# Waiter robot for public restaurants

**Who and why**
- A public catering company runs restaurants in museums, stations and spas, and is short of evening staff.
- It will tender for a track-guided robot, shaped like a waitress, that carries food to tables. Its own caretakers will maintain it with hand tools.

**Carrying**
- Two of the kitchens' steel pans, 410 × 300 mm over an 11 mm rim and 40 mm deep, with 5 kg in each. They come out for washing without tools.
- Food sits 700 to 1,200 mm above the floor, for seated guests.
- Staff pick a table by touch; the guest sends the robot back with one press.

**Dining room**
- Follows the magnetic strip (30 to 50 mm wide) and 13.56 MHz table tags already laid, at 0.7 m/s.
- At most 650 mm wide, 850 mm long and 1,700 mm high. Turns on the spot within a 1,000 mm circle.
- At most 60 kg empty, so that two people can lift it over a step.
- Ramps of 3 degrees and floor joints with a 2 mm step, on dry or mopped floors.
- Spilled drinks and daily wiping do no harm.

**Power**
- 24 V, 45 W average, 10 hours' running. Recharges within 8 hours from the buyer's 5 A chargers.

**Safety**
- Stops for people in its path.
- The emergency stop halts it within 0.3 m on a level floor, dry or wet.
- Stays standing when a guest at a table leans on a pan's corner with 150 N.
- Staff can release it and push it aside.

**Volume and cost**
- 200 a year.
- Unit cost of at most €3,500, including tooling spread over three years.

# The design

**Two pans inside a one-metre circle**

The pans have to reach a seated guest, yet the robot must turn within 1,000 mm. Side by side, with their long edges pointing forward, they would sweep a circle of about 1,160 mm. I therefore stack them, rims at 1,058 and 859 mm and centres 290 mm ahead of the body's axis. Two driven wheels on one axle, 40 mm ahead of that axis, turn the robot about the axle's middle. The farthest pan corner then sweeps 440 mm, an 880 mm circle. A single steered drive wheel would need two motors as well, one to drive and one to steer, and saves nothing.

The figure holds the pans out on fixed arms. Moving arms would add joints and cost, and nothing in the brief needs them.

**A guest's weight on the front corner**

My first mass estimate is 47 kg. Adding up the pieces comes nearer 54, so I size for stability at 64 kg loaded, with the centre of mass an estimated 53 mm ahead of the axis and 455 mm up.

Ballast would steady the base but use up the mass limit. Instead, four castors stand on a 232 mm radius, as far out as they can swivel inside the rim. With the front ones turned inwards, their wheels touch 186 mm ahead of the axis. A 150 N push on the pan's front edge, at 440 mm, tips with 150 × 0.254 = 38 N m. The weight resists with 628 × 0.133 = 84 N m. The sprung drive wheels push up with 220 N at 146 mm and take 32 of that away, leaving about 51.

This sets the springs. At 200 N per tyre there would be more grip, but only 25 N m left to hold the robot down. I settle on 110 N per tyre: two springs of 1.9 N/mm, compressed 20 mm, give 76 N, and the drive's own weight gives the rest. Rigid wheels would be simpler, but six wheels on an uneven floor can leave the driven ones hanging. Each drive has 10 mm of travel each way on two 12.7 mm rods.

If someone pushes harder, a steel rim with a plastic edge, 12 mm off the floor, catches the lean after about 7 degrees forward.

**Grip, motors and brakes**

Rolling (an estimated 23 N), a 3 degree ramp (33 N) and 0.5 m/s² (32 N) add up to 88 N, or 2.8 N m per 127 mm wheel. A 0.19 N m motor through 25:1 gives about 4 N m after losses, and 3,000 rpm gives 0.8 m/s, which the controller limits to 0.7. The wheel overhangs its two 6805 bearings, so the outer one carries about 260 N, and 350 with the suspension fully up, little for its size.

The brakes sit on the motor shafts, where 0.08 N m becomes 2 N m at the wheel. Together they pull 63 N: 1.0 m/s², and a stop in 0.25 m. That is just under the 66 N I expect the tyres to grip on a wet floor, but the gears' friction helps the brakes and brings the pull to about 75 N, so wet wheels may slide. Stopping asks 29 N m of the 51 that hold the robot down, or 34 with that friction.

**From pan to floor through steel**

Each pan hangs loose in a stainless hoop 9 mm wide and 4.76 thick. A corner load acts 30 mm beyond the upper hoop's side support and 32 beyond the lower one's: 132 and 141 MPa, against a yield of 215. Pierced side plates join the hoops to a cross bar on the hands, where the slots leave about 84 MPa in bending, and about 133 together with the twist of a load on the front corner.

The shells could carry the rack only if they were thick, so a steel tube runs inside each arm, 19.05 × 2.5 mm in S355. With full pans and the guest on a front corner, which lies outside the hands, the nearer hand takes 74 + 174 N and at worst the whole twist: (248 × 290 + 150 × 138) / 478 mm³ = 194 MPa at the shoulder, of 355. Square stubs slide into a shoulder bar on a 38.1 mm square column, which sees about 47 MPa. The column stands on two decks, eight posts and a 7.94 mm chassis plate, whose weight is where I want it. Slots in the cross bar take up the scatter of the bent arms.

**Shells that 600 robots can pay for**

Tooling is spread over about 600 robots. Injection tools for a skirt 800 mm tall would take too much of €3,500, so the skirt, hatch and arms are thermoformed ABS. The skirt is symmetrical front to back, so one tool forms both halves. Torso and head are closed, hollow shapes, and rotational moulding makes each in one piece. These processes hold only the outside surface well. I therefore leave 4 mm round the arm stubs, close the joints with foam, and screw the head to a yoke that slides on the neck tube. Most frame parts are laser-cut sheet or sawn tube, which need no tools of their own. Motors, gearboxes, brakes, castors and switchgear are bought.

The torso's spigot hangs inside the skirt's top edge behind a foam ring, so spills run down the outside.

**Power, wiring and access**

Ten hours at 45 W is 450 Wh. A 24 V, 20 Ah pack holds 480, but only 384 once it is worn to 80%, so I fit 25 Ah: 600 Wh new, 480 worn. Its 35 cells of 5 Ah, 21.5 mm thick and 70 long, stand seven by five on 151 × 108 mm, in a case of 170 × 130 × 105. The pack lies low at the rear, where it balances the rack. Switchgear, main board and motor drivers stand on an upright panel behind one hatch. The stop button opens the contactor, which cuts the motors and drops the brakes. A button under it lifts the brakes from the pack while it is held.

Motor leads have slack for the suspension. A trunk climbs beside the column to the screen and head, and a thin lead follows the left arm's tube, inside the shell, to the guest's key.

Assembly runs upwards: chassis and castors, lower posts and middle deck, drives from below, top deck, column, wired panel, skirt, torso, arms, rack, head, and last the pans, battery and hatch. The shoulder screws stay loose until the rack sits square. For service, the pack comes out through the hatch, and a drive drops through the chassis once its leads are unplugged and its two rod feet are off. Three screws through each ear cap hold the speaker's flange as well; glued in, a speaker couldn't be changed with hand tools.

**Check against the brief**

- Pans and 5 kg each: met. Both come out by hand; the lower one is tilted and drawn forward.
- Food height: met, 819 to 1,058 mm, within 700 to 1,200.
- Table choice and return: met, by touch screen and key.
- Strip and tags: sensors fitted; reading to be tested.
- Speed: met, 0.7 m/s.
- Size: met, 580 × 734 × 1,507 mm of 650 × 850 × 1,700. Turning circle: met, 880 mm of 1,000.
- Mass: met on estimate, 47 to 54 kg of 60; to be weighed.
- Ramps: met at steady speed, which takes 56 N. On a wet ramp, 88 N would exceed the 66 N of grip, so the controller starts at 0.1 m/s², which takes 62 N, and goes to 0.5 only while the motors' current shows a level floor. The 4 N to spare rest on an estimated grip, so a start on a wet ramp isn't shown: the tyres' wet grip has to be measured, and a grippier tread chosen if it falls short.
- 2 mm joints: from rest the front castors need 258 × 0.43 = 110 N. I estimate 115 N of dry grip after bush friction, and the other wheels' drag, about 14 N, exceeds that margin, so a start against a joint is missed, dry or wet. At speed, momentum carries it over, so it must back off for a run-up, watched by an added low rear sensor. The run-up's length, the sensor's type and a place for it clear of the pack have still to be worked out.
- Running time: 13.3 hours with a new pack at 45 W, and 10.7 once it is worn to 80%; the draw is to be tested. Over ten hours the worn pack leaves 3 W for the scanner and the rear sensor, whose draw is to be checked.
- Recharge: 25 Ah at 5 A takes about six hours of the eight. That is met if the buyer's chargers end at 29.4 V, for seven lithium cells in series, which has still to be asked.
- Stopping: to be tested, above all on a wet floor. It takes 0.25 m on the level once the brakes bite, which leaves 0.07 s for contactor and brakes to drop. Both times have to be had from the makers, and the brakes' torque matched to the wet grip.
- People in the path: missed near the floor, to be tested above it. Four ultrasonic sensors look forward at 513 mm, the outer two slanting about 45 degrees to the sides; there is no bumper, so low obstacles go unseen. A scanner low in the front must stop the robot short of feet and of a child on the floor; its price counts towards the €3,500. Its type, its height, its window in the skirt and its reach have still to be worked out.
- Guest leaning: met on a level floor, 38 of 51 N m, but of only about 40 if the empty robot comes out at 47 kg; the first one is therefore weighed, and steel screwed to the chassis makes up whatever it lacks of 54 kg. A downhill ramp adds about 23 and would lift the rear castors. Whether any table stands on a ramp is a question for the buyer; if one does, more steel at the chassis's rear must be worked out. With its pan out, a hoop's front bar bears only about 130 N at mid-span, less than the guest's 150, so the hoops need thicker sheet before release: 6 mm would bear about 200 N.
- Pushing aside: met while the button is held and the pack has charge, missed with a flat pack. The brakes also need a hand release, worked from outside, that closes them again when let go. Brakes with levers, a pull that follows the sprung drives and a place for its handle have still to be worked out.
- Spills and wiping: to be tested. The key's plug between hand and side plate is exposed, so it and its socket must be ordered sealed to IP67, which the parts list doesn't ask for yet.
- Hand-tool service: met, with four parts swapped whole. The drives' bushes and bearings are pressed in, so a worn drive is exchanged as a unit. The tyres are glued to their hubs and the guest's touch key into its box, so hub and box are exchanged too; each comes off with a hex key. The guest key's lead is closed in by the left arm's bonded shells, so the arm is exchanged if its lead fails; it comes off its shoulder screws once the rack and head are off.
- Cost: not costed; parts, scanner, labour and tooling must be added up against the €3,500 before the tender. The shared skirt tool, low-cost shell tools, flat laser-cut parts and bought drives serve it.

For the buyer: the model that follows doesn't have the front scanner, the rear sensor, the brakes' hand release or the thicker hoops yet. All four must be made before its release.

design.py (build123d, millimetres) builds the pieces and their assembly, and ends with product, the parts list, where each made piece names the folder of its shop programs. Its other words: bodies: what moves as one, the first standing still; joins: how the copies of a body hold; joints: a tree, each at 0 in the pose drawn; stops: copies that meet at the end of a range; couples: gears, screws, belts and cables; rolls: how it runs on the floor; springs: their two ends; cables: drawn only; order: each copy with the way it comes from, and how far; show: about six seconds of the product at work; along: threaded on before the wire is fixed; carries: the load of its use; yearly: how many are made in a year; spec: the ratings, loads, sizes and flows of such a product; drives: what moves each axis; tools: tool points with their payload. Part 1 of 3:

FILE: design.py
"""Track-guided waiter robot: a two-wheel sprung base, a steel column with fixed arms, painted shells and a two-pan rack.

It faces -y and its left hand is at +x. Millimetres and degrees.
"""
import functools
import math

from build123d import *

# ---------------------------------------------------------------- stock and fasteners
THICK_PLATE, PLATE, THICK_SHEET, SHEET = 7.94, 4.76, 3.04, 1.9
CLEAR = {3: 3.4, 4: 4.5, 5: 5.5, 6: 6.6, 8: 9, 10: 11}
PITCH = {3: 0.5, 4: 0.7, 5: 0.8, 6: 1, 8: 1.25, 10: 1.5}
BOND, SEAM_GAP, SHOULDER_GAP = 0.1, 0.15, 0.18  # glue lines
BOARD, SPACER, BOARD_MARGIN = 1.6, 10, 5

# ---------------------------------------------------------------- base
CHASSIS_Z, CHASSIS_R = 67, 275.5
SKID_Z, RIM_THICK = 12, 2.66  # so near the floor that the rim is an anti-tip skid all round, and still clears a ramp of 1 in 12
SKID_HEIGHT, SKID_WALL, SKID_SOLE = 9, 1, 2  # the rounded strip on the rim's lower edge
RIM_Z = SKID_Z + SKID_SOLE
CHASSIS_TOP = CHASSIS_Z + THICK_PLATE
POST_LENGTH, POST_FLATS, POST_STUD = 104, 15.875, 15
POST_TAP, POST_RELIEF = 17, (6.2, 2.5)  # depth; diameter and width
MID_DECK_Z = CHASSIS_TOP + POST_LENGTH
MID_DECK_TOP = MID_DECK_Z + THICK_SHEET
TOP_DECK_Z = MID_DECK_TOP + POST_LENGTH
TOP_DECK_TOP = TOP_DECK_Z + PLATE
MID_DECK, TOP_DECK = (380, 210, 20), (296, 196, 12)  # width, length, corner
POST_X, POST_Y, POST_HOLE = 125, 85, 8.4  # the studs locate the decks
FRONT_CASTOR, REAR_CASTOR = (116, -201), (184, 142)  # as far out as they can swivel inside the rim, and as steady sideways as forward
CASTOR_D, CASTOR_TRAIL, CASTOR_STEM, CASTOR_CROWN = 50, 15, 25, CHASSIS_Z - 12
AXLE_Y = -40  # the drive wheels stand under the loaded robot's centre of mass
MOTOR_WELL, DRIVE_WELL, DRIVE_WELL_X = 65, (84, 134), 189  # each drive drops out through its window in the chassis
SKIRT_SCREW_R, SKIRT_SCREW_ANGLES = 260, (55, 125, 215, 325)
BATTERY, BATTERY_Y = (170, 130, 105), 190  # right behind the hatch, where it balances the rack
BATTERY_HANDLE, BATTERY_SOCKET, BATTERY_SOCKET_V, BATTERY_PLUG_HEIGHT = (110, 24, 24), (28, 12, 10), -40, 24
BATTERY_PLAY, SIDE_PAD, SIDE_PAD_Z = 2, (36, 14, 3), 13  # foam on all four sides takes up the pack's scatter
STRAP_WIDTH, STRAP_SCREW_X, STRAP_END, TRAY_LIP, PAD, PAD_SQUEEZED = 36, 101, 111, 22, 6, 4
STRAP_V = 36  # behind the handle; a driver comes straight down on its screws through the hatch
GUIDE, GUIDE_Y, GUIDE_Z = (160, 17, 64), -160, 25  # magnetic guide sensor
GUIDE_WELL, GUIDE_WELL_Y = (176, 80), GUIDE_Y + 30  # keeps the steel away from the sensor
GUIDE_SCREW_X, GUIDE_SCREW_Z, BRACKET_FOOT, BRACKET_HEIGHT, BRACKET_SCREW, BRACKET_SLOT = 60, 40, 34, 39, 25, 8
READER, READER_Y, READER_SCREW_X = (80, 56, 28), 45, 48  # tag reader

# ---------------------------------------------------------------- electrics: upright on a panel that faces the hatch, clear of drips from the waist
PANEL, PANEL_Y, PANEL_Z = (250, 320, 10), 108, 365
PANEL_FACE = PANEL_Y + THICK_SHEET
DECK_LIP, PANEL_SCREW_X, PANEL_SCREW_ZS = 47, 112, (305, 323)
RAIL_Z, RAIL_LENGTH, RAIL_HEIGHT, RAIL_SCREW_X = 351, 224, 7.5, 104  # EN 60715 top-hat rail
MAIN_BOARD, MAIN_Z = (160, 100), 467
DRIVER_BOARD, DRIVER_X, DRIVER_Z = (100, 76), 56, 251

# ---------------------------------------------------------------- drive unit: z runs outboard from the gearbox's flange, y is up
WHEEL_D, WHEEL_WIDTH, TRACK, TRAVEL, RATIO = 127, 36, 420, 10, 25
AXLE_Z = WHEEL_D / 2
CARRIER_X, CARRIER_THICK, CARRIER_LOBE, CARRIER_SPAN, CARRIER_CORNER = 150, 36, 32, 64, 7
ROD_D, ROD_Y, ROD_TAP = 12.7, 50, 16
ROD_SPIGOT, ROD_SPIGOT_PLAY = (9, 2.5), 0.04  # in reamed holes; those of the middle deck set the rods' spacing and the wheel's toe
ROD_TOMMY = (4, 21)  # a pin in this hole, so far under the deck, holds the rod while its screw is tightened
ROD_X, ROD_LENGTH = CARRIER_X + CARRIER_THICK / 2, MID_DECK_Z - CHASSIS_Z
ROD_FOOT, ROD_FOOT_V, ROD_FOOT_SCREWS = (36, 54, 5), 15, (10, 31)  # from the rod
ROD_FOOT_HOLE = 6.2  # the feet follow the carrier's bushes and are tightened last
BUSH_D, BUSH_LENGTH, BUSH_FLANGE, BUSH_PRESS = 15.875, 16, 2, 0.04  # 1/2 inch sintered bush
STOP_THICK, STOP_BORE, BUFFER_HEIGHT = 5, 13.2, 25
EAR_LOW = CHASSIS_Z + STOP_THICK + TRAVEL + BUSH_FLANGE - AXLE_Z
EAR_HIGH = MID_DECK_Z - BUFFER_HEIGHT - TRAVEL - AXLE_Z
EAR_HEIGHT = EAR_HIGH - EAR_LOW
SPRING_Z = AXLE_Z + EAR_HIGH + BUSH_FLANGE
SPRING_D, SPRING_WIRE, SPRING_COILS, SPRING_FREE = 18, 1.6, 8, 53  # 38 N each; with the drive's own weight, 110 N on a tyre
SPRING_FITTED = MID_DECK_Z - SPRING_Z
PILOT_D, PILOT_DEPTH, GEARBOX_PCD, GEARBOX_LENGTH, OUTPUT_D, OUTPUT_KEY = 40, 4, 52, 54, 14, 5  # 60 frame gearbox
MOTOR_LENGTH, MOTOR_D, MOTOR_HOLES, BRAKE_LENGTH, ENCODER_LENGTH, BRAKE_PCD = 55, 57, 47.14, 14, 14, 49  # NEMA 23
MOTOR_Z = -GEARBOX_LENGTH
BRAKE_Z = MOTOR_Z - MOTOR_LENGTH
ENCODER_Z = BRAKE_Z - BRAKE_LENGTH
BEARING_BORE, BEARING_D, BEARING_WIDTH, BEARING_LIP_D = 25, 37, 7, 33  # 6805-2RS
BEARING_ZS, END_PLAY = (PILOT_DEPTH, 26), 0.2
BEARING_SEAT = BEARING_ZS[1] + BEARING_WIDTH + END_PLAY
MOTOR_SHAFT_D, ENCODER_PRESS = 8, 0.04
GEARBOX_SCREW_Z, GEARBOX_SCREW_BORE = 27, 9.5
SHAFT_COLLAR_D, SHAFT_SHOULDER, SHAFT_END, SEAT_D, SHAFT_BORE_END, SHAFT_KEYWAY_END, SHAFT_TAP = 28, 44, 67, 20, 32, 24, 16
KEY, KEY_LENGTH, KEY_SEAT, KEY_Z = 6, 18, 3.5, 55.5  # DIN 6885
KEYWAY_RELIEF = (19.5, 6)  # diameter and width of the undercut that the slotting tool and its chips run out into
OUTPUT_KEYWAY, HUB_KEYWAY = OUTPUT_D / 2 + 2.3, SEAT_D / 2 + 2.8  # DIN 6885, from the axis
HUB_D, HUB_FACE, HUB_RECESS_D, HUB_HOLE_D, HUB_HOLE_R, END_WASHER_D = 107, 68, 94, 18, 31, 32
WHEEL_Z = TRACK / 2 - CARRIER_X - WHEEL_WIDTH / 2

# ---------------------------------------------------------------- column and arm supports
TUBE, TUBE_CORNER, STUB, TUBE_WALL = 38.1, 4, 31.75, 3  # square tube
FOOT, FOOT_SCREW, FOOT_VENT_D = 130, 50, 24
COLUMN_Z = TOP_DECK_TOP + PLATE
SHOULDER_Z, BAR_LENGTH, STUB_SCREW_XS, STUB_SPAN = 1153, 150, (36, 62), (24, 184)
BAR_WALL, NUT_STRIP = 2.8, (50, 22, 6.35)
BAR_TOP = SHOULDER_Z + STUB / 2 + BAR_WALL  # the screws draw each stub up against the bar's top wall
WAIST_Z, WAIST_GAP, WAIST_SEAL = 847.5, 4.5, 6  # a foam ring, squeezed into the gap, keeps spills out and takes up the skirt's height
TORSO_Z = WAIST_Z + WAIST_GAP
WAIST_PLATE, WAIST_LAP = (94, 75), 12  # half axes of the plate and of the torso's spigot, 3 clear of the skirt all round; the spigot's length
FLOOR_Z = TORSO_Z - WAIST_LAP
WAIST_SCREW_X, WAIST_SCREW_Y, WAIST_WAY_X, WAIST_WAY_D = 30, 29, 52, 32
NECK_TUBE_D, NECK_TUBE_WALL, NECK_TUBE_TOP, NECK_SCREW_Z = 25.4, 4, 1403, 1255
YOKE, YOKE_BORE, YOKE_TAP = (40, 75, 9.53), 25.8, 11
ARM_X, ARM_TUBE_D, ARM_TUBE_WALL, ARM_BEND_R, ARM_DROP = 171, 19.05, 2.5, 40, 60
ARM_LEAN, ELBOW_Z, FOREARM_RISE, ARM_END_Y = 12, 851, 38, -324
ARM_TOE = 5  # each arm is turned in about its shoulder's upright
SHOULDER_PLATE, ARM_HOLE, STUB_HOLE = (52, 40, 4), 43, 50  # the torso's hole is 4 clear of the stub's corners, for the moulding's scatter
COUPLING, COUPLING_Z = (7, 44), 1028  # in the key's lead, behind the back cover

# ---------------------------------------------------------------- rack: u runs back from its middle
PAN, PAN_DEPTH, PAN_RIM, PAN_EDGE, PAN_CORNER, PAN_TAPER = (410, 300), 40, 11, 2.4, 28, 4
PAN_MOUTH = (PAN[0] - 2 * PAN_RIM, PAN[1] - 2 * PAN_RIM, PAN_CORNER - 6)
PAN_PLAY, FRAME_INSET = 1, 1  # each pan hangs loose in a frame under its rim, and lifts out for washing
FRAME_THICK = PLATE
RACK_Y, PAN_ZS = -290, (1058, 859)
FRAME_ZS = [z - PAN_EDGE - FRAME_THICK for z in PAN_ZS]
SIDE_X, SIDE_LENGTH, SIDE_LOW, SIDE_CORNER, LEDGE_LENGTH = 211, 216, 851, 5, 212
SIDE_TOP = FRAME_ZS[0]
ARCH_HALF, ARCH_Z, ARCH_HEIGHT = 85, 888, 69
DROP_U, DROP_Z, DROP_WIDTH, DROP_DEPTH = 75, 965, 38, 22
STAR_U, STAR_Z, STAR_R = 70, 996, 15
MOON_U, MOON_Z, MOON_D = 68, 1027, 24
WAVE_U, WAVE_Z, WAVE_STEP, WAVE_SWING, WAVE_WIDTH = 38, 965, 25, 2, 5
LEDGE_SCREW_U, LEDGE_SCREW_Z, LEDGE_TOP = 98, 870, 880
CLINCH = {4: (5.4, 7.9, 2), 6: (8.7, 11, 4)}  # self-clinching nuts: hole, body, height
CROSS_TOP, CROSS_WIDTH, CROSS_WINDOW, HAND_SCREW_U = 1012, 62, (240, 38, 15), 20
CROSS_SLOT, HAND_WASHER = (14, 8), 2  # each hand's screws may stand 4.5 off sideways and 1.5 fore and aft
PALM_SLEEVE, PALM_SLEEVE_D, PALM_SLEEVE_BORE, PALM_NUT = 8, 15, 5.3, (7, 12)
PALM_WINDOW, PALM_SQUEEZE = (24, 64, 7), 1  # across the shells' seam, 4.5 clear of the sleeves
PALM_TOP = CROSS_TOP - PLATE - PALM_SLEEVE
PALM_Z = PALM_TOP - ARM_TUBE_D / 2
KEY_BOX, KEY_BOX_U, KEY_BOX_Z, KEY_FACE = (50, 78, 23), 8, 1010, 3
KEY_POCKET, KEY_FLOOR = (45, 73, 5), 5
KEY_SCREW_VS, KEY_WAY_V, KEY_WAY_D = (-29, 22), -12, 7  # from the middle of the box; the way passes the lead's plug
KEY_SOCKET, KEY_PLUG = (5, 0.5), (6.5, 26)  # thread and body of an IEC 61076-2-105 M5 connector
HAND_WAY = (ARM_END_Y - 14, PALM_Z)  # the key's lead leaves the left hand

# ---------------------------------------------------------------- shells
SHELL, SKIRT_WALL, HATCH_WALL, ARM_WALL = 3, 3.5, 3.2, 2.9  # means: only a shell's outside is exact, so what meets its inside is bedded in glue, sprung or screwed
# height, half width, half depth
SKIRT_ROWS = [(39, 284, 284), (63, 289, 289), (113, 290, 290), (203, 286, 277), (303, 271, 252), (403, 249, 219), (513, 221, 181),
              (603, 196, 155), (703, 162, 128), (783, 129, 101), (WAIST_Z, 101, 82)]
SONAR_XS, SONAR_Z, SONAR_HOLE, SONAR_TILT = (-175, -66, 66, 175), 513, 18.5, 17
SONAR_NOTCH, SONAR_KEY_V = 3.2, 9  # a notch at the top of each hole, under the bezel, takes the sensor's key and keeps its beam level
HATCH, HATCH_Y, HATCH_Z, HATCH_LEAN = (290, 495, 35), 215, 310, 11
HATCH_WAY, HATCH_SCREW_X, HATCH_SCREW_VS = (238, 438, 10), 132, (-190, 0, 190)  # it bares the pack, the switchgear and all three boards
HATCH_SEAL, HATCH_GAP, NUT_COLLAR = (6, 1.5), 1, 0.8  # foam tape; the rivet nuts' collars limit its squeeze
VENT, VENT_V, VENT_PITCH, VENT_COUNT = (90, 6.35), -176, 16, 5  # below all that is live; what drips in falls past the chassis
SOCKET_X, SOCKET_Z, SOCKET_HOLE = 35, 593, 19.5  # key switch and charging socket
BLOCK, SEAM_RIB, SEAM_RIB_SPAN = (50, 22), (16, 8), (83, 813)
# height, half width, front, back, fullness (2 is an ellipse)
COLLAR_Z, ARMHOLE_X, SEAM_X = 1215, 150, 164
TORSO_FLAT_X, SHOULDER_SEAL = 147.5, (64, 4)  # a foam ring between torso and arm takes up the moulding's width
TORSO_ROWS = [(TORSO_Z, 101, -82, 82, 2), (883, 97, -76, 78, 2.1), (933, 104, -79, 78, 2.2), (983, 118, -91, 82, 2.3), (1033, 134, -110, 86, 2.6),
              (1068, 144, -116, 88, 2.7), (1113, 158, -93, 84, 2.7), (1158, 167, -64, 70, 2.7), (1186, 164, -50, 58, 2.6), (1200, 148, -45, 53, 2.3),
              (COLLAR_Z, 98, -43, 51, 2.1)]
NECK_ROWS = [(COLLAR_Z, 92, -41, 48, 2.1), (1227, 68, -41, 45, 2), (1243, 48, -41, 41, 2), (1263, 41, -41, 41, 2), (1283, 40, -41, 41, 2), (1328, 40, -41, 41, 2)]
COLLAR_WAY, COLLAR_WAY_Y, BAR_WAY = (150, 76, 37), 2, (158, 42, 7)
COVER, COVER_Y, COVER_Z, COVER_SCREW = (112, 164, 20), 72, 1028, (30, 73)  # sunk in the back
COVER_WAY = (92, 128, 12)  # in line with the screen's four screws
STOP_V, STOP_HOLE, RELEASE_V = -38, 22.5, 32  # down from the cover's middle; IEC 60947-5-1 hole
SCREEN, SCREEN_Y, SCREEN_Z, SCREEN_LEAN, SCREEN_GLASS = (196, 122, 17), -71, 1131, 33, (148, 80)
SCREEN_VESA, SCREEN_VESA_V, SCREEN_WAY_D = 75, -13, 25  # a driver passes under the shoulder bar
# from shoulder to finger tips: y and z of the front, y and z of the back, inner side, outer side, fullness
ARM_ROWS = [(-10, 1200, 10, 1200, 154, 171, 2), (-26, 1195, 23, 1195, 136, 181, 2.1), (-37, 1186, 30, 1186, 128, 195, 2.3), (-45, 1168, 34, 1168, 128, 206, 2.4),
            (-51, 1133, 33, 1133, 138, 210, 2.3), (-56, 1083, 26, 1083, 143, 209, 2.1), (-61, 1023, 17, 1023, 141, 205, 2), (-66, 975, 5, 958, 135, 198, 2),
            (-70, 948, -6, 905, 131, 192, 2), (-74, 938, -17, 849, 129, 190, 2), (-79, 935, -46, 826, 128, 190, 2), (-85, 936, -84, 846, 127, 190, 2),
            (-95, 941, -128, 871, 125, 190, 2), (-122, 959, -172, 906, 126, 190, 2), (-165, 986, -205, 937, 131, 190, 2.1), (-215, 1007, -240, 962, 130, 190, 2.6),
            (-280, 1005, -280, 973, 126, 190, 3), (-324, 1005, -324, 974, 124, 190, 3), (-355, 1006, -355, 983, 136, 184, 2.5), (-374, 1006, -374, 993, 155, 173, 2)]
ARMPIT = ((ARMHOLE_X + BOND, 1078), (135, 1023))  # where the arm's flat runs out
HEAD_R, HEAD_Y, HEAD_Z = 110, -24, 1397
EAR_ROWS = [(94, 59, 3), (103, 47, 8), (114, 39, 12), (125, 36, 13)]  # distance from the middle, radius, lift
EAR_X, _, EAR_LIFT = EAR_ROWS[-1]
EAR_CAP_D, EAR_CAP_THICK = 68, 2
SPEAKER_D, SPEAKER_FLANGE, EAR_PAD, EAR_PAD_R = 45, (66, 1.2), (8, 1.5), 28  # the sound leaves between the cap's three pads; a screw through each holds cap and speaker
VISOR, VISOR_DROP, VISOR_GAP = (152, 114, 36), 9, 0.4
LUG, LUG_REACH, MAGNET, KEEPER = (14, 22, 3.4), 4, (5, 2), 0.5  # four magnets hold the visor, which a suction cup lifts out
LUG_TOP = HEAD_R - SHELL - BOND - KEEPER
FACE_BOARD, FACE_Z, FACE_SCREW_X, FACE_SCREW_VS = (130, 94, 28), 1382, 52, (4, -20)
EYE_X, EYE, SMILE = 37, (22, 15, 32), (21, -30, -39)  # lines of lamps: half span, height at the ends, height in the middle
FACE_PLATE, FACE_PLATE_V, FACE_SPACER = (116, 38, 6), -8, 65
FACE_Y = -NECK_TUBE_D / 2 - THICK_SHEET - FACE_SPACER
TIE_Z, TIE_TILT = 1238, 12
# distance from the knot, half height, half thickness
TIE_ROWS = [(0, 6, 3), (9, 7, 4), (24, 16, 7), (40, 22, 7), (49, 21, 5), (53, 14, 3)]

# ---------------------------------------------------------------- plugs, on their boards
MAIN_PLUGS = {"power": (63, 41), "switchgear": (47, 41), "charge": (33, 41), "stop": (24, 41), "release": (12, 41), "face": (-20, 41),
              "guide": (-42, 41), "tag": (-58, 41), "drive 1": (72, 18), "drive 2": (-72, 18),
              "sonar 1": (-58, -41), "sonar 2": (-40, -41), "screen": (-16, -41), "key": (16, -41), "sonar 3": (40, -41), "sonar 4": (58, -41)}
DRIVER_PLUGS = {"power": (31, 31), "phases": (0, 31), "brake": (-30, 31), "hall": (-26, -31), "encoder": (-6, -31), "link": (26, -31)}
FACE_PLUGS = {"face": (0, 8), "speaker 1": (22, -16), "speaker 2": (-22, -16)}
POWER_PITCH = 3.96  # JST VH
# middle along the rail, width, height, and each pair of terminals (one above, one below) from the middle
SWITCHGEAR = {"Fuse": (-88, 18, 58, {"pole": 0}), "Breaker": (-66, 18, 66, {"pole": 0}), "Control fuse": (-44, 18, 58, {"pole": 0}),
              "Terminal block": (-16, 36, 54, {"plus 1": -15, "plus 2": -10, "plus 3": -5, "minus 1": 0, "minus 2": 5, "minus 3": 10, "minus 4": 15}),
              "Contactor": (21, 36, 62, {"right": -13.5, "left": -4.5, "control": 4.5, "coil": 13.5}),
              "Converter": (58, 35, 55, {"plus": -8, "minus": 8}), "Charge fuse": (86, 18, 58, {"pole": 0})}
MODULE_LENGTH, TERMINAL_V, TERMINAL_DROP, TERMINAL_LIFT, TERMINAL_D = 82, 35, 16, 28, 4

LOW = (Align.CENTER, Align.CENTER, Align.MIN)
HIGH = (Align.CENTER, Align.CENTER, Align.MAX)
CUT = Mode.SUBTRACT
SIDES = (1, -1)


# ================================================================ patterns and features
def corners(x, y):
    return [(x, y), (x, -y), (-x, y), (-x, -y)]


def pair(x, y=0):
    return [(x, y), (-x, y)]


def circle(radius, angles):
    return [(radius * math.cos(math.radians(a)), radius * math.sin(math.radians(a))) for a in angles]


def board_holes(size, x=0, y=0):
    return [(x + u, y + v) for u, v in corners(size[0] / 2 - BOARD_MARGIN, size[1] / 2 - BOARD_MARGIN)]


POSTS, CASTORS = corners(POST_X, POST_Y), pair(*FRONT_CASTOR) + pair(*REAR_CASTOR)
RODS, BUFFERS = [(x, AXLE_Y + y) for x, y in corners(ROD_X, ROD_Y)], pair(ROD_X, AXLE_Y)
ROD_FOOT_HOLES = [(x + u, y + math.copysign(v, y - AXLE_Y)) for x, y in RODS for u, v in pair(*ROD_FOOT_SCREWS)]
SKIRT_SCREWS = circle(SKIRT_SCREW_R, SKIRT_SCREW_ANGLES)
STRAP_SCREWS, READER_SCREWS = pair(STRAP_SCREW_X, BATTERY_Y + STRAP_V), pair(READER_SCREW_X, READER_Y)
BRACKET_Y = GUIDE_Y - GUIDE[1] / 2
BRACKET_SCREWS = pair(GUIDE_SCREW_X, BRACKET_Y - BRACKET_SCREW)
FOOT_SCREWS, WAIST_SCREWS = corners(FOOT_SCREW, FOOT_SCREW), corners(WAIST_SCREW_X, WAIST_SCREW_Y)
MAIN_SCREWS = board_holes(MAIN_BOARD) + [(0, s * (MAIN_BOARD[1] / 2 - BOARD_MARGIN)) for s in SIDES]
# on the panel, y runs down from its middle
MAIN_HOLES = [(x, PANEL_Z - MAIN_Z + y) for x, y in MAIN_SCREWS]
DRIVER_HOLES = [p for s in SIDES for p in board_holes(DRIVER_BOARD, s * DRIVER_X, PANEL_Z - DRIVER_Z)]
RAIL_SCREWS, PANEL_SCREWS = pair(RAIL_SCREW_X, PANEL_Z - RAIL_Z), [p for z in PANEL_SCREW_ZS for p in pair(PANEL_SCREW_X, PANEL_Z - z)]
LIP_HOLES = [(x, PANEL_Z - v - TOP_DECK_Z) for x, v in PANEL_SCREWS]
GEARBOX_SCREWS, MOTOR_SCREWS = circle(GEARBOX_PCD / 2, range(45, 360, 90)), corners(MOTOR_HOLES / 2, MOTOR_HOLES / 2)
BRAKE_SCREWS, HUB_HOLES = circle(BRAKE_PCD / 2, (30, 150, 270)), circle(HUB_HOLE_R, range(30, 360, 60))
FACE_SCREWS = [p for v in FACE_SCREW_VS for p in pair(FACE_SCREW_X, v)]
FACE_PLATE_SCREWS = [(0, v) for v in FACE_SCREW_VS]
EAR_SCREWS = circle(EAR_PAD_R, (30, 150, 270))
SCREEN_SCREWS, COVER_SCREWS = [(x, SCREEN_VESA_V + v) for x, v in corners(SCREEN_VESA / 2, SCREEN_VESA / 2)], corners(*COVER_SCREW)
ARMS_AT = [Pos(s * ARM_X, 0) * Rot(0, 0, -s * ARM_TOE) * Pos(-s * ARM_X, 0) for s in SIDES]
PALM_YS = [RACK_Y + s * HAND_SCREW_U for s in SIDES]
HAND_SCREWS = [tuple((arm * Pos(s * ARM_X, y)).position)[:2] for arm, s in zip(ARMS_AT, SIDES) for y in PALM_YS]
CROSS_SLOTS = [(x, y - RACK_Y) for x, y in HAND_SCREWS]
KEY_SCREWS = [(0, v) for v in KEY_SCREW_VS]
LEDGE_SCREWS = pair(LEDGE_SCREW_U, LEDGE_SCREW_Z)
VENTS = [(0, VENT_V + (k - (VENT_COUNT - 1) / 2) * VENT_PITCH) for k in range(VENT_COUNT)]


def boss(d, z0, z1, at=((0, 0),), mode=Mode.ADD):
    with Locations(*[(x, y, z0) for x, y in at]):
        Cylinder(d / 2, z1 - z0, align=LOW, mode=mode)


def bore(d, z0, z1, at=((0, 0),)):
    boss(d, z0, z1, at, CUT)


def pad(width, length, z0, z1, at=((0, 0),), mode=Mode.ADD):
    with Locations(*[(x, y, z0) for x, y in at]):
        Box(width, length, z1 - z0, align=LOW, mode=mode)


def holes(d, at):
    with Locations(*at):
        Circle(d / 2, mode=CUT)


def turned(*points):
    """Revolves the outline (radius, z) about z."""
    with BuildSketch(Plane.XZ) as outline:
        with BuildLine():
            Polyline(*points, close=True)
        make_face()
    revolve(outline.sketch, Axis.Z)


def tapped_end(size, face, depth, way):
    """The outline (radius, z) of a blind thread in the end of a turned piece, from the drill's point to the face."""
    core = round(size - PITCH[size] + 0.01, 1) / 2
    floor = face + way * (depth + 3 * PITCH[size])
    return [(0, floor + way * core * 0.6), (core, floor), (core, face + way * depth), (size / 2, face + way * depth), (size / 2, face)]


def folded(points, thickness, plane):
    """The section of bent sheet along its middle line; every inside radius is one thickness."""
    with BuildSketch(plane) as section:
        with BuildLine():
            FilletPolyline(*points, radius=1.5 * thickness)
        trace(line_width=thickness)
    return section.sketch


def square_tube(size, wall, plane):
    with BuildSketch(plane) as section:
        RectangleRounded(size, size, TUBE_CORNER)
        RectangleRounded(size - 2 * wall, size - 2 * wall, TUBE_CORNER - wall, mode=CUT)
    return section.sketch


def window(size, grow=0, plane=Plane.XY):
    """A rounded rectangle (width, height, corner), grown all round."""
    with BuildSketch(plane) as outline:
        RectangleRounded(size[0] + 2 * grow, size[1] + 2 * grow, size[2] + grow)
    return outline.sketch


def ellipse_of_arcs(half_width, half_depth):
    rim = [(x * half_width, y * half_depth) for x, y in circle(1, range(0, 361, 15))]
    with BuildSketch() as outline:
        with BuildLine():
            for k in range(0, 24, 2):
                ThreePointArc(*rim[k:k + 3])
        make_face()
    return outline.sketch


# ================================================================ sculpted bodies
def eased(rows, count):
    """Rows at even steps on curves that pass through the given ones without overshoot."""
    steps = [math.hypot(b[0] - a[0], max(abs(v - u) for u, v in zip(a[1:-1], b[1:-1]))) for a, b in zip(rows, rows[1:])]
    rates = [[(v - u) / h for u, v in zip(a, b)] for a, b, h in zip(rows, rows[1:], steps)]
    slopes = [rates[0], *([2 * p * q / (p + q) if p * q > 0 else 0 for p, q in zip(a, b)] for a, b in zip(rates, rates[1:])), rates[-1]]
    out = []
    for i in range(count):
        s, k = i * sum(steps) / (count - 1), 0
        while k < len(steps) - 1 and s > steps[k]:
            s, k = s - steps[k], k + 1
        t, h = s / steps[k], steps[k]
        out.append([(1 + 2 * t) * (1 - t) ** 2 * a + t * (1 - t) ** 2 * h * p + t * t * (3 - 2 * t) * b + t * t * (t - 1) * h * q
                    for a, b, p, q in zip(rows[k], rows[k + 1], slopes[k], slopes[k + 1])])
    return out


def oval(centre, right, left, back, front, fullness=2):
    """Points round a section that reaches so far from its centre to each of four sides."""
    points = []
    for c, d in circle(1, range(90, 450, 15)):
        r = (abs(c) ** fullness + abs(d) ** fullness) ** (-1 / fullness)
        points.append(Vector(centre) + Vector(right if c > 0 else left) * abs(r * c) + Vector(back if d > 0 else front) * abs(r * d))
    return points


def lofted(rings):
    return Solid.make_loft([Wire(Edge.make_spline(ring, periodic=True, parameters=list(range(len(ring) + 1)))) for ring in rings])


def sunk(rings, wall, closed=False):
    """The rings of the surface that lies one wall further in; a closed end sinks too, an open one stays in its plane."""
    normals = [[(ring[(k + 1) % len(ring)] - ring[k - 1]).cross(after[k] - before[k]).normalized() for k in range(len(ring))]
               for before, ring, after in zip([rings[0], *rings], rings, [*rings[1:], rings[-1]])]
    inner = [[p - n * wall for p, n in zip(*both)] for both in zip(rings, normals)]
    for end, beside in ((0, 1), (-1, -2)):
        ring = rings[end]
        axis = (ring[12] - ring[0]).cross(ring[18] - ring[6]).normalized()
        axis *= math.copysign(1, axis.dot(rings[beside][0] - ring[0]))
        inner[end] = [p - (n - axis * n.dot(axis)) * wall / (1 if closed else 1 - n.dot(axis) ** 2) + axis * wall * closed for p, n in zip(ring, normals[end])]
    return inner


def upright_rings(rows, count):
    return [oval((0, 0, z), (a, 0, 0), (-a, 0, 0), (0, back, 0), (0, front, 0), n) for z, a, front, back, n in eased(rows, count)]


@functools.cache
def skirt_rings(wall=0):
    return sunk(upright_rings([(z, a, -b, b, 2) for z, a, b in SKIRT_ROWS], 44), wall)


@functools.cache
def skirt_body(wall=0):
    return lofted(skirt_rings(wall))


def neck_body(wall=0):
    return lofted(sunk(upright_rings(NECK_ROWS, 14), wall))


def skull_body(wall=0):
    """A ball that flares into the two ears."""
    half = [(x, r, 0) for r, x in circle(HEAD_R, range(0, 50, 7))] + EAR_ROWS
    rings = [oval((s * x, HEAD_Y + up / 2, HEAD_Z + up), (0, r, 0), (0, -r, 0), (0, 0, r), (0, 0, -r))
             for s, part in ((-1, half[:0:-1]), (1, half)) for x, r, up in part]
    return lofted(sunk(rings, wall, True))


@functools.cache
def on_skirt(x, z, wall=0):
    """The place on the front half of the skirt at x and z, with its z pointing out."""
    point, normal = min(skirt_body().find_intersection_points(Axis((x, -400, z), (0, 1, 0))), key=lambda hit: hit[0].Y)
    return Location(Plane(point - normal * wall, x_dir=Vector(0, 0, 1).cross(normal), z_dir=normal))


def hatch_screws(wall=0):
    return [on_skirt(x, HATCH_Z + v, wall) for v in HATCH_SCREW_VS for x, _ in pair(HATCH_SCREW_X)]


def sonar_places():
    return [on_skirt(x, SONAR_Z) for x in SONAR_XS]


def socket_places(wall=0):
    return [on_skirt(s * SOCKET_X, SOCKET_Z, wall) for s in SIDES]


# ================================================================ base pieces
def make_chassis():
    with BuildPart() as chassis:
        with BuildSketch() as plan:
            Circle(CHASSIS_R)
            with Locations((0, AXLE_Y)):
                Rectangle(TRACK, MOTOR_WELL, mode=CUT)
            with Locations(*pair(DRIVE_WELL_X, AXLE_Y)):
                Rectangle(*DRIVE_WELL, mode=CUT)
            with Locations((0, GUIDE_WELL_Y)):
                Rectangle(*GUIDE_WELL, mode=CUT)
            fillet([v for wire in plan.face().inner_wires() for v in wire.vertices()], 4)
            holes(CLEAR[10], CASTORS)
            holes(CLEAR[8], POSTS)
            holes(CLEAR[6], SKIRT_SCREWS)
            holes(5, STRAP_SCREWS + ROD_FOOT_HOLES)
            holes(4, READER_SCREWS + BRACKET_SCREWS)
        extrude(amount=THICK_PLATE)
    return chassis.part


def make_base_rim():
    with BuildPart() as rim:
        with BuildSketch():
            Circle(CHASSIS_R + RIM_THICK)
            Circle(CHASSIS_R, mode=CUT)
        extrude(amount=CHASSIS_TOP - RIM_Z)
    return rim.part


def make_middle_deck():
    with BuildPart() as deck:
        with BuildSketch():
            RectangleRounded(*MID_DECK)
            holes(POST_HOLE, POSTS)
            holes(CLEAR[6], BUFFERS)
            holes(ROD_SPIGOT[0], RODS)
        extrude(amount=THICK_SHEET)
    return deck.part


def top_deck_plan():
    with BuildSketch() as plan:
        RectangleRounded(*TOP_DECK)
        holes(POST_HOLE, POSTS)
        holes(CLINCH[6][0], FOOT_SCREWS)
    return plan.sketch


def lip_section():
    return [(TOP_DECK[1] / 2 - PLATE, PLATE / 2), (PANEL_Y - PLATE / 2, PLATE / 2), (PANEL_Y - PLATE / 2, DECK_LIP)]


def make_top_deck():
    """With a lip folded up at the back, for the panel."""
    with BuildPart() as deck:
        extrude(top_deck_plan(), PLATE)
        extrude(folded(lip_section(), PLATE, Plane.YZ), PANEL[0] / 2, both=True)
        with Locations(Plane.XZ.offset(-PANEL_Y)):
            bore(5, 0, PLATE, LIP_HOLES)
    return deck.part


def make_panel():
    with BuildPart() as panel:
        with BuildSketch():
            RectangleRounded(*PANEL)
            holes(CLEAR[5], PANEL_SCREWS)
            holes(4, RAIL_SCREWS)
            holes(3, MAIN_HOLES + DRIVER_HOLES)
        extrude(amount=THICK_SHEET)
    return panel.part


def make_post():
    relief_d, relief = POST_RELIEF
    top = POST_LENGTH + POST_STUD
    with BuildPart() as post:
        turned(*tapped_end(8, 0, POST_TAP, 1), (POST_FLATS, 0), (POST_FLATS, POST_LENGTH), (relief_d / 2, POST_LENGTH),
               (relief_d / 2, POST_LENGTH + relief), (4, POST_LENGTH + relief), (4, top - 1), (3, top), (0, top))
        with BuildSketch():
            RegularPolygon(POST_FLATS / 2, 6, major_radius=False)
        extrude(amount=top, mode=Mode.INTERSECT)
    return post.part


def rod_end():
    """The outline (radius, height over the shoulder) of either end of a guide rod."""
    r, spigot, length = ROD_D / 2, (ROD_SPIGOT[0] - ROD_SPIGOT_PLAY) / 2, ROD_SPIGOT[1]
    return [(spigot - 0.3, length), (spigot, length - 0.3), (spigot, 0), (r - 0.5, 0), (r, -0.5)]


def make_guide_rod():
    end = [*tapped_end(6, ROD_SPIGOT[1], ROD_TAP, -1), *rod_end()]
    with BuildPart() as rod:
        turned(*[(r, -z) for r, z in end], *[(r, ROD_LENGTH + z) for r, z in end[::-1]])
        with Locations(Plane.YZ):
            bore(ROD_TOMMY[0], -ROD_D, ROD_D, [(0, ROD_LENGTH - ROD_TOMMY[1])])
    return rod.part


def make_rod_foot():
    with BuildPart() as foot:
        with BuildSketch():
            with Locations((0, ROD_FOOT_V)):
                RectangleRounded(*ROD_FOOT)
            Circle(ROD_SPIGOT[0] / 2, mode=CUT)
            holes(ROD_FOOT_HOLE, pair(*ROD_FOOT_SCREWS))
        extrude(amount=PLATE)
    return foot.part


def make_spring():
    with BuildPart() as spring:
        boss(SPRING_D, 0, SPRING_FITTED)
        bore(SPRING_D - 2 * SPRING_WIRE, 0, SPRING_FITTED)
    return spring.part


def make_stop_washer():
    with BuildPart() as washer:
        with BuildSketch():
            Circle(12)
            Circle(STOP_BORE / 2, mode=CUT)
        extrude(amount=STOP_THICK)
    return washer.part


def tray_section():
    half = BATTERY[1] / 2 + BATTERY_PLAY + SHEET / 2
    return [(-half, TRAY_LIP), (-half, SHEET / 2), (half, SHEET / 2), (half, TRAY_LIP)]


def make_battery_tray():
    with BuildPart() as tray:
        extrude(folded(tray_section(), SHEET, Plane.YZ), BATTERY[0] / 2, both=True)
        pad(2 * STRAP_END, STRAP_WIDTH, 0, SHEET, [(0, STRAP_V)])
        bore(CLEAR[5], 0, SHEET, pair(STRAP_SCREW_X, STRAP_V))
    return tray.part


def strap_section():
    leg, top = BATTERY[0] / 2 + BATTERY_PLAY + SHEET / 2, BATTERY[2] + PAD_SQUEEZED + SHEET / 2
    return [(-STRAP_END, SHEET / 2), (-leg, SHEET / 2), (-leg, top), (leg, top), (leg, SHEET / 2), (STRAP_END, SHEET / 2)]


def make_battery_strap():
    with BuildPart() as strap:
        extrude(folded(strap_section(), SHEET, Plane.XZ), STRAP_WIDTH / 2, both=True)
        bore(CLEAR[5], 0, SHEET, pair(STRAP_SCREW_X))
    return strap.part


def make_battery_pad():
    with BuildPart() as foam:
        extrude(window((BATTERY[0] - 20, STRAP_WIDTH, 3)), PAD)
    return foam.part


def make_side_pad():
    with BuildPart() as foam:
        extrude(window((*SIDE_PAD[:2], 2)), SIDE_PAD[2])
    return foam.part


def bracket_section():
    return [(-BRACKET_FOOT, SHEET / 2), (-SHEET / 2, SHEET / 2), (-SHEET / 2, BRACKET_HEIGHT)]


def make_sensor_bracket():
    """Aluminium, so that it doesn't bend the strip's field; it hangs under the chassis, and its slots set the sensor's height."""
    with BuildPart() as bracket:
        extrude(folded(bracket_section(), SHEET, Plane.YZ), GUIDE[0] / 2, both=True)
        bore(CLEAR[4], 0, SHEET, pair(GUIDE_SCREW_X, -BRACKET_SCREW))
        with BuildSketch(Plane.XZ):
            with Locations(*pair(GUIDE_SCREW_X, CHASSIS_Z - GUIDE_SCREW_Z)):
                SlotCenterToCenter(BRACKET_SLOT, CLEAR[4], rotation=90)
        extrude(amount=SHEET, mode=CUT)
    return bracket.part


def bare_board(size, screws):
    with BuildPart() as board:
        with BuildSketch():
            RectangleRounded(*size)
            holes(3.2, screws)
        extrude(amount=BOARD)
    return board.part


def make_main_board():
    return bare_board((*MAIN_BOARD, BOARD_MARGIN), MAIN_SCREWS)


def make_driver_board():
    return bare_board((*DRIVER_BOARD, BOARD_MARGIN), board_holes(DRIVER_BOARD))


def make_face_board():
    return bare_board(FACE_BOARD, FACE_SCREWS)


# ================================================================ drive unit pieces
def carrier_outline():
    half = [(CARRIER_LOBE, -CARRIER_LOBE), (CARRIER_LOBE, EAR_LOW), (CARRIER_SPAN, EAR_LOW), (CARRIER_SPAN, EAR_HIGH)]
    with BuildSketch() as outline:
        Polygon(*half, *[(-x, y) for x, y in half[::-1]], align=None)
        fillet([v for v in outline.vertices() if abs(v.X) < CARRIER_SPAN - 1], CARRIER_CORNER)
        fillet([v for v in outline.vertices() if abs(v.X) > CARRIER_SPAN - 1], 2)
    return outline.sketch


def make_wheel_carrier():
    with BuildPart() as carrier:
        extrude(carrier_outline(), CARRIER_THICK, dir=(0, 0, 1))
        bore(PILOT_D, 0, PILOT_DEPTH)
        bore(BEARING_D, 0, BEARING_SEAT)
        bore(BEARING_LIP_D, 0, CARRIER_THICK)
        chamfer([e for e in carrier.edges().filter_by(GeomType.CIRCLE) if e.arc_center.Z < 0.1 and abs(e.radius - PILOT_D / 2) < 0.1], 0.5)
        bore(CLEAR[5], 0, CARRIER_THICK, GEARBOX_SCREWS)
        bore(GEARBOX_SCREW_BORE, GEARBOX_SCREW_Z, CARRIER_THICK, GEARBOX_SCREWS)
        with Locations(Plane.XZ.offset(-EAR_HIGH)):
            bore(BUSH_D, 0, EAR_HEIGHT, pair(ROD_Y, CARRIER_THICK / 2))
    return carrier.part


def shaft_outline():
    """Bearing seats k5, wheel seat g6."""
    seat, collar, wheel = BEARING_BORE / 2 + 0.004, SHAFT_COLLAR_D / 2, SEAT_D / 2 - 0.01
    start, inner, outer = BEARING_ZS[0], BEARING_ZS[0] + BEARING_WIDTH, BEARING_ZS[1]
    return [(seat - 0.5, start), (seat, start + 0.5), (seat, inner), (collar, inner), (collar, outer), (seat, outer), (seat, SHAFT_SHOULDER - 0.5),
            (seat - 0.5, SHAFT_SHOULDER), (wheel, SHAFT_SHOULDER), (wheel, SHAFT_END - 0.5), (wheel - 0.5, SHAFT_END)]


def make_wheel_shaft():
    r = OUTPUT_D / 2
    with BuildPart() as shaft:
        turned((0, SHAFT_BORE_END), (r, SHAFT_BORE_END), (r, BEARING_ZS[0] + 0.5), (r + 0.5, BEARING_ZS[0]), *shaft_outline(),
               *tapped_end(6, SHAFT_END, SHAFT_TAP, -1)[::-1])
        bore(KEYWAY_RELIEF[0], SHAFT_KEYWAY_END, SHAFT_KEYWAY_END + KEYWAY_RELIEF[1])
        pad(OUTPUT_KEYWAY, OUTPUT_KEY, 0, SHAFT_KEYWAY_END, [(OUTPUT_KEYWAY / 2, 0)], CUT)
        with BuildSketch(Plane.YZ.offset(SEAT_D / 2 - KEY_SEAT)):
            with Locations((0, KEY_Z)):
                SlotOverall(KEY_LENGTH, KEY, rotation=90)
        extrude(amount=KEY, mode=CUT)
    return shaft.part


def make_wheel_hub():
    r, rim, recess, outer = SEAT_D / 2, HUB_D / 2, HUB_RECESS_D / 2, WHEEL_Z + WHEEL_WIDTH
    with BuildPart() as hub:
        turned((r, SHAFT_SHOULDER + 0.6), (r + 0.6, SHAFT_SHOULDER), (recess, SHAFT_SHOULDER), (recess, WHEEL_Z), (rim - 0.5, WHEEL_Z), (rim, WHEEL_Z + 0.5),
               (rim, outer - 0.5), (rim - 0.5, outer), (recess, outer), (recess, HUB_FACE), (r, HUB_FACE))
        pad(HUB_KEYWAY, KEY, WHEEL_Z, outer, [(HUB_KEYWAY / 2, 0)], CUT)
        bore(HUB_HOLE_D, WHEEL_Z, outer, HUB_HOLES)
    return hub.part


def make_tyre():
    inner, crown, half = HUB_D / 2 + 0.05, WHEEL_D / 2, WHEEL_WIDTH / 2
    with BuildPart() as tyre:
        with BuildSketch(Plane.XZ) as section:
            with BuildLine():
                Polyline((crown - 2, -half), (inner, -half), (inner, half), (crown - 2, half))
                ThreePointArc((crown - 2, half), (crown, 0), (crown - 2, -half))
            make_face()
            fillet(section.vertices().group_by(Axis.X)[-1], 3)
        revolve(axis=Axis.Z)
    return tyre.part


def make_end_washer():
    with BuildPart() as washer:
        with BuildSketch():
            Circle(END_WASHER_D / 2)
            Circle(CLEAR[6] / 2, mode=CUT)
        extrude(amount=THICK_SHEET)
    return washer.part


# ================================================================ column and arm supports
def make_column_foot():
    with BuildPart() as foot:
        with BuildSketch():
            RectangleRounded(FOOT, FOOT, 12)
            Circle(FOOT_VENT_D / 2, mode=CUT)
            holes(CLEAR[6], FOOT_SCREWS)
        extrude(amount=PLATE)
    return foot.part


def make_column():
    with BuildPart() as column:
        extrude(square_tube(TUBE, SHEET, Plane.XY), BAR_TOP - TUBE - COLUMN_Z)
    return column.part


def make_waist_plate():
    outline = ellipse_of_arcs(*WAIST_PLATE)
    with BuildPart() as plate:
        with BuildSketch():
            add(outline)
            RectangleRounded(TUBE + 0.2, TUBE + 0.2, TUBE_CORNER, mode=CUT)
            holes(WAIST_WAY_D, pair(WAIST_WAY_X))
            holes(5, WAIST_SCREWS)
        extrude(amount=PLATE)
    return plate.part


def make_waist_seal():
    outside, inside = ellipse_of_arcs(*SKIRT_ROWS[-1][1:]), ellipse_of_arcs(*WAIST_PLATE)
    with BuildPart() as seal:
        extrude(outside, WAIST_SEAL, dir=(0, 0, 1))
        extrude(inside, WAIST_SEAL, dir=(0, 0, 1), mode=CUT)
    return seal.part


def make_shoulder_seal():
    with BuildPart() as seal:
        with BuildSketch():
            Circle(SHOULDER_SEAL[0] / 2)
            Circle(STUB_HOLE / 2, mode=CUT)
        extrude(amount=SHOULDER_SEAL[1])
    return seal.part


def make_shoulder_bar():
    with BuildPart() as bar:
        extrude(square_tube(TUBE, BAR_WALL, Plane.YZ), BAR_LENGTH / 2, both=True)
        bore(CLEAR[6], 0, TUBE, [p for x in STUB_SCREW_XS for p in pair(x)])
    return bar.part


def make_neck_tube():
    length = NECK_TUBE_TOP - BAR_TOP
    with BuildPart() as tube:
        boss(NECK_TUBE_D, 0, length)
        bore(NECK_TUBE_D - 2 * NECK_TUBE_WALL, 0, length)
        with Locations(Plane.XZ):
            bore(4, 0, NECK_TUBE_D, [(0, FACE_Z + v - BAR_TOP) for v in FACE_SCREW_VS])
    return tube.part


def yoke_plan():
    width, length, _ = YOKE
    with BuildSketch() as plan:
        Circle(length / 2)
        Rectangle(width, length + 2, mode=Mode.INTERSECT)
        fillet(plan.vertices(), 3)
        Circle(YOKE_BORE / 2, mode=CUT)
    return plan.sketch


def make_neck_yoke():
    """Slides and turns on the neck tube: it is set by a gauge from the torso's top, so that the head's screws meet it whatever the moulding's height."""
    width, length, thick = YOKE
    with BuildPart() as yoke:
        extrude(yoke_plan(), thick)
        with Locations(Pos(0, 0, thick / 2) * Rot(90, 0, 0), Pos(0, 0, thick / 2) * Rot(-90, 0, 0)):
            bore(4 - PITCH[4], 0, length)
            bore(4, length / 2 - YOKE_TAP, length)
        with Locations(Plane.YZ):
            bore(5, -width, 0, [(0, thick / 2)])
    return yoke.part


def make_face_plate():
    with BuildPart() as plate:
        with BuildSketch():
            with Locations((0, FACE_PLATE_V)):
                RectangleRounded(*FACE_PLATE)
            holes(CLEAR[4], FACE_PLATE_SCREWS)
            holes(3, FACE_SCREWS)
        extrude(amount=THICK_SHEET)
    return plate.part

def make_shoulder_plate():
    """Straddles the stub; the arm's shell is bonded to it."""
    width, height, corner = SHOULDER_PLATE
    with BuildPart() as plate:
        with BuildSketch():
            with Locations((0, (height - STUB) / 2)):
                RectangleRounded(width, height, corner)
            with Locations((0, -TUBE_CORNER)):
                RectangleRounded(STUB + 0.2, STUB + 0.2 + 2 * TUBE_CORNER, TUBE_CORNER, mode=CUT)
        extrude(amount=SHEET)
    return plate.part


def make_arm_stub():
    with BuildPart() as stub:
        extrude(square_tube(STUB, TUBE_WALL, Plane.YZ.offset(STUB_SPAN[0])), STUB_SPAN[1] - STUB_SPAN[0])
        bore(CLEAR[6], 0, STUB, [(x, 0) for x in STUB_SCREW_XS])
    return stub.part


def make_nut_strip():
    """Welded into the stub's mouth, under its top wall."""
    length, width, thick = NUT_STRIP
    with BuildPart() as strip:
        with BuildSketch():
            with Locations((STUB_SPAN[0] + length / 2, 0)):
                RectangleRounded(length, width, 1)
            holes(6, [(x, 0) for x in STUB_SCREW_XS])
        extrude(amount=thick)
    return strip.part


def arm_corners():
    """(y, z) of the arm tube's middle line: shoulder, first bend, elbow, wrist, end."""
    top = SHOULDER_Z - STUB / 2
    elbow_y = -(top - ARM_DROP - ELBOW_Z) * math.tan(math.radians(ARM_LEAN))
    wrist_y = elbow_y - (PALM_Z - ELBOW_Z) / math.tan(math.radians(FOREARM_RISE))
    return [(0, top), (0, top - ARM_DROP), (elbow_y, ELBOW_Z), (wrist_y, PALM_Z), (ARM_END_Y, PALM_Z)]


@functools.cache
def arm_path():
    with BuildLine(Plane.YZ) as path:
        FilletPolyline(*arm_corners(), radius=ARM_BEND_R)
    return path.wire()


def arm_bar(d, inside=0):
    with BuildPart() as bar:
        with BuildSketch(Plane.XY.offset(arm_corners()[0][1])):
            Circle(d / 2)
            if inside:
                Circle(inside / 2, mode=CUT)
        sweep(path=arm_path())
    return bar.part


def make_arm_tube():
    """Welded in a jig that holds its hand end and the stub, so that the bends' scatter goes to the roomy elbow and the weld; it is drilled there afterwards."""
    with BuildPart() as tube:
        add(arm_bar(ARM_TUBE_D, ARM_TUBE_D - 2 * ARM_TUBE_WALL))
        bore(PALM_NUT[0], PALM_Z, PALM_Z + ARM_TUBE_D, [(0, y) for y in PALM_YS])
    return tube.part


# ================================================================ skirt
def skirt_panel(outside, inside):
    """What lies between two walls of the skirt, on its front half."""
    with BuildPart() as panel:
        add(skirt_body(outside))
        add(skirt_body(inside), mode=CUT)
        split(bisect_by=Plane.XZ.offset(SEAM_GAP / 2))
    return panel.part


HATCH_PLANE = Plane.XZ.shift_origin((0, 0, HATCH_Z))
HATCH_AT = Pos(0, -HATCH_Y, HATCH_Z) * Rot(90 - HATCH_LEAN, 0, 0)


def make_skirt_front():
    with BuildPart() as skirt:
        add(skirt_panel(0, SKIRT_WALL))
        with Locations(*sonar_places()):
            bore(SONAR_NOTCH, -10, 10, [(0, SONAR_KEY_V)])
            bore(SONAR_HOLE, -10, 10)
    return skirt.part


def make_skirt_back():
    """From the front half's tool; it is turned round in place."""
    with BuildPart() as skirt:
        add(skirt_panel(0, SKIRT_WALL))
        extrude(window(HATCH_WAY, 0, HATCH_PLANE), 400, mode=CUT)
        with Locations(*hatch_screws()):
            bore(6, -10, 10)
        with Locations(*socket_places()):
            bore(SOCKET_HOLE, -10, 10)
    return skirt.part


def make_hatch():
    """It lies crown up."""
    with BuildPart() as hatch:
        add(HATCH_AT.inverse() * skirt_panel(-HATCH_GAP - HATCH_WALL, -HATCH_GAP))
        extrude(window(HATCH), 80, both=True, mode=Mode.INTERSECT)
        with BuildSketch():
            with Locations(*VENTS):
                SlotOverall(*VENT)
        extrude(amount=80, both=True, mode=CUT)
        with Locations(*[HATCH_AT.inverse() * place for place in hatch_screws()]):
            bore(CLEAR[4], -10, 10)
    return hatch.part


def make_hatch_seal():
    width, thick = HATCH_SEAL
    with BuildPart() as tape:
        add(skirt_panel(-thick, 0))
        extrude(window(HATCH_WAY, 1 + width, HATCH_PLANE), 400, mode=Mode.INTERSECT)
        extrude(window(HATCH_WAY, 1, HATCH_PLANE), 400, mode=CUT)
    return tape.part


def make_seam_rib():
    """Bonded across the seam of the two halves."""
    width, thick = SEAM_RIB
    edge = [(ring[18].X, ring[18].Z) for ring in skirt_rings(SKIRT_WALL + 1.5 * BOND) if SEAM_RIB_SPAN[0] < ring[18].Z < SEAM_RIB_SPAN[1]]
    with BuildPart() as rib:
        with BuildSketch():
            with BuildLine():
                for k in range(0, len(edge) - 2, 2):
                    ThreePointArc(*edge[k:k + 3])
                    ThreePointArc(*[(x - width, z) for x, z in edge[k:k + 3]])
                for x, z in (edge[0], edge[k + 2]):
                    Line((x, z), (x - width, z))
            make_face()
        extrude(amount=thick, dir=(0, 0, 1))
    return rib.part


def make_skirt_block():
    width, height = BLOCK
    with BuildPart() as block:
        pad(60, width, CHASSIS_TOP, CHASSIS_TOP + height, [(SKIRT_SCREW_R + 21, 0)])
        add(skirt_body(SKIRT_WALL + 2 * BOND), mode=Mode.INTERSECT)
        pad(40, width, CHASSIS_TOP + 8, CHASSIS_TOP + height, [(SKIRT_SCREW_R, s * (width / 2 + 9)) for s in SIDES], CUT)
        pad(20, width, CHASSIS_TOP, CHASSIS_TOP + 3, [(SKIRT_SCREW_R + 28, 0)], CUT)  # keeps the glue off the chassis
        bore(7, CHASSIS_TOP, CHASSIS_TOP + height, [(SKIRT_SCREW_R, 0)])  # for an M6 heat-set insert
    return block.part


# ================================================================ torso, arms and head
SCREEN_AT = Pos(0, SCREEN_Y, SCREEN_Z) * Rot(90 - SCREEN_LEAN, 0, 0)
COVER_AT = Pos(0, COVER_Y, COVER_Z) * Rot(-90, 0, 0)
STOP_AT, RELEASE_AT = (COVER_AT * Pos(0, v, SHELL) for v in (STOP_V, RELEASE_V))
ARMHOLE_AT = ARMS_AT[0].inverse() * Pos(ARMHOLE_X, 0, SHOULDER_Z) * Rot(0, 90, 0)
VISOR_PLANE = Plane.XZ.shift_origin((0, 0, -VISOR_DROP))
HEAD_AT = Pos(0, HEAD_Y, HEAD_Z)
FACE_AT = Pos(0, FACE_Y, FACE_Z) * Rot(90, 0, 0)
EARS_AT = [Pos(s * EAR_X, HEAD_Y + EAR_LIFT / 2, HEAD_Z + EAR_LIFT) * Rot(0, s * 90, 0) for s in SIDES]
LUGS_AT = [HEAD_AT * Rot(0, 90 * k, 0) * Rot(90 - math.degrees(math.asin(edge / (HEAD_R - SHELL)) - LUG_REACH / HEAD_R), 0, 0)
           for k, edge in enumerate((VISOR[1] / 2 - VISOR_DROP, VISOR[0] / 2, VISOR[1] / 2 + VISOR_DROP, VISOR[0] / 2))]
NECK_SCREWS_AT = [Pos(0, 0, NECK_SCREW_Z) * Rot(s * 90, 0, 0) for s in SIDES]


def torso_form(wall=0):
    """With a spigot for the skirt, flats for the arms, and seats for the screen and the back cover."""
    width, height, _ = SCREEN
    with BuildPart() as seat:
        with Locations(SCREEN_AT):
            pad(width + 2 * (3 + wall), height + 50, -wall, 40, [(0, 3 + wall - 25)])
        fillet(seat.edges(), 3 + wall)
    with BuildPart() as recess:
        extrude(window(COVER, 5 + 0.7 * wall, Plane(COVER_AT).offset(-wall)), 25, taper=-20)
        fillet(recess.edges().group_by(Axis.Y)[0], 4 + wall)
    with BuildPart() as spigot:
        with BuildSketch(Plane.XY.offset(FLOOR_Z + wall)):
            Ellipse(WAIST_PLATE[0] - wall, WAIST_PLATE[1] - wall)
        extrude(amount=WAIST_LAP)
        fillet(spigot.edges().sort_by(Axis.Z)[0], 6 - wall)
    with BuildPart() as form:
        add(lofted(sunk(upright_rings(TORSO_ROWS, 34), wall)))
        pad(2 * (TORSO_FLAT_X - wall), 400, TORSO_Z + wall, COLLAR_Z - wall, mode=Mode.INTERSECT)
        add(spigot.part)
        fillet([e for e in form.edges().filter_by(GeomType.ELLIPSE) if abs(e.center().Z - TORSO_Z - wall) < 0.1], 0.5 + wall)
        add(seat.part, mode=CUT)
        add(recess.part, mode=CUT)
    return form.part


def make_torso():
    with BuildPart() as torso:
        add(torso_form())
        add(torso_form(SHELL), mode=CUT)
        extrude(window(BAR_WAY, 0, Plane.XY.offset(FLOOR_Z - 1)), 2 * SHELL, mode=CUT)
        bore(CLEAR[5], FLOOR_Z - 1, FLOOR_Z + 2 * SHELL, WAIST_SCREWS)
        extrude(window(COLLAR_WAY, 0, Plane((0, COLLAR_WAY_Y, COLLAR_Z + 1))), -2 * SHELL, mode=CUT)
        with Locations(Plane.YZ):
            bore(STUB_HOLE, -ARM_X, ARM_X, [(0, SHOULDER_Z)])
        with Locations(SCREEN_AT):
            bore(CLEAR[4], -2 * SHELL, 1, SCREEN_SCREWS)
            bore(SCREEN_WAY_D, -2 * SHELL, 1)
        extrude(window(COVER_WAY, 0, Plane(COVER_AT).offset(1)), -3 * SHELL, mode=CUT)
        with Locations(COVER_AT):
            bore(6, -2 * SHELL, 1, COVER_SCREWS)
    return torso.part


def make_back_cover():
    """Carries the stop button and the brakes' release button."""
    with BuildPart() as cover:
        with BuildSketch():
            RectangleRounded(*COVER)
            holes(CLEAR[4], COVER_SCREWS)
            holes(STOP_HOLE, [(0, STOP_V)])
            holes(SOCKET_HOLE, [(0, RELEASE_V)])
        extrude(amount=SHELL)
    return cover.part


@functools.cache
def arm_form(outer, wall=0):
    """Half of the left arm; each section is deepest on the plane where the halves meet."""
    rings, seam = [], SEAM_X + SEAM_GAP / (2 if outer else -2)
    for y0, z0, y1, z1, inside, outside, n in eased(ARM_ROWS, 64):
        half = Vector(0, y1 - y0, z1 - z0) / 2
        rings.append(oval(Vector(seam, y0, z0) + half, (outside - seam, 0, 0), (inside - seam, 0, 0), -half, half, n))
    sections = []
    for ring in sunk(rings, wall, True):
        arc = ring[12:] + ring[:1] if outer else ring[:13]
        slope = Vector(arc[1].X - seam, 0, 0)
        sections.append(Wire([Edge.make_spline(arc, [slope, -slope], parameters=list(range(13)), scale=False), Edge.make_line(arc[-1], arc[0])]))
    with BuildPart() as flank:
        with BuildSketch(Plane.XZ.shift_origin((SHELL if wall else 0, 0, 0))):  # the flat is drawn least and stays thickest
            Polygon((0, 1300), (0, ARMPIT[1][1]), *ARMPIT[::-1], (ARMPIT[0][0], 1300), align=None)
        extrude(amount=100, both=True)
    with BuildPart() as form:
        add(Solid.make_loft(sections))
        add(ARMS_AT[0].inverse() * flank.part, mode=CUT)
    return form.part
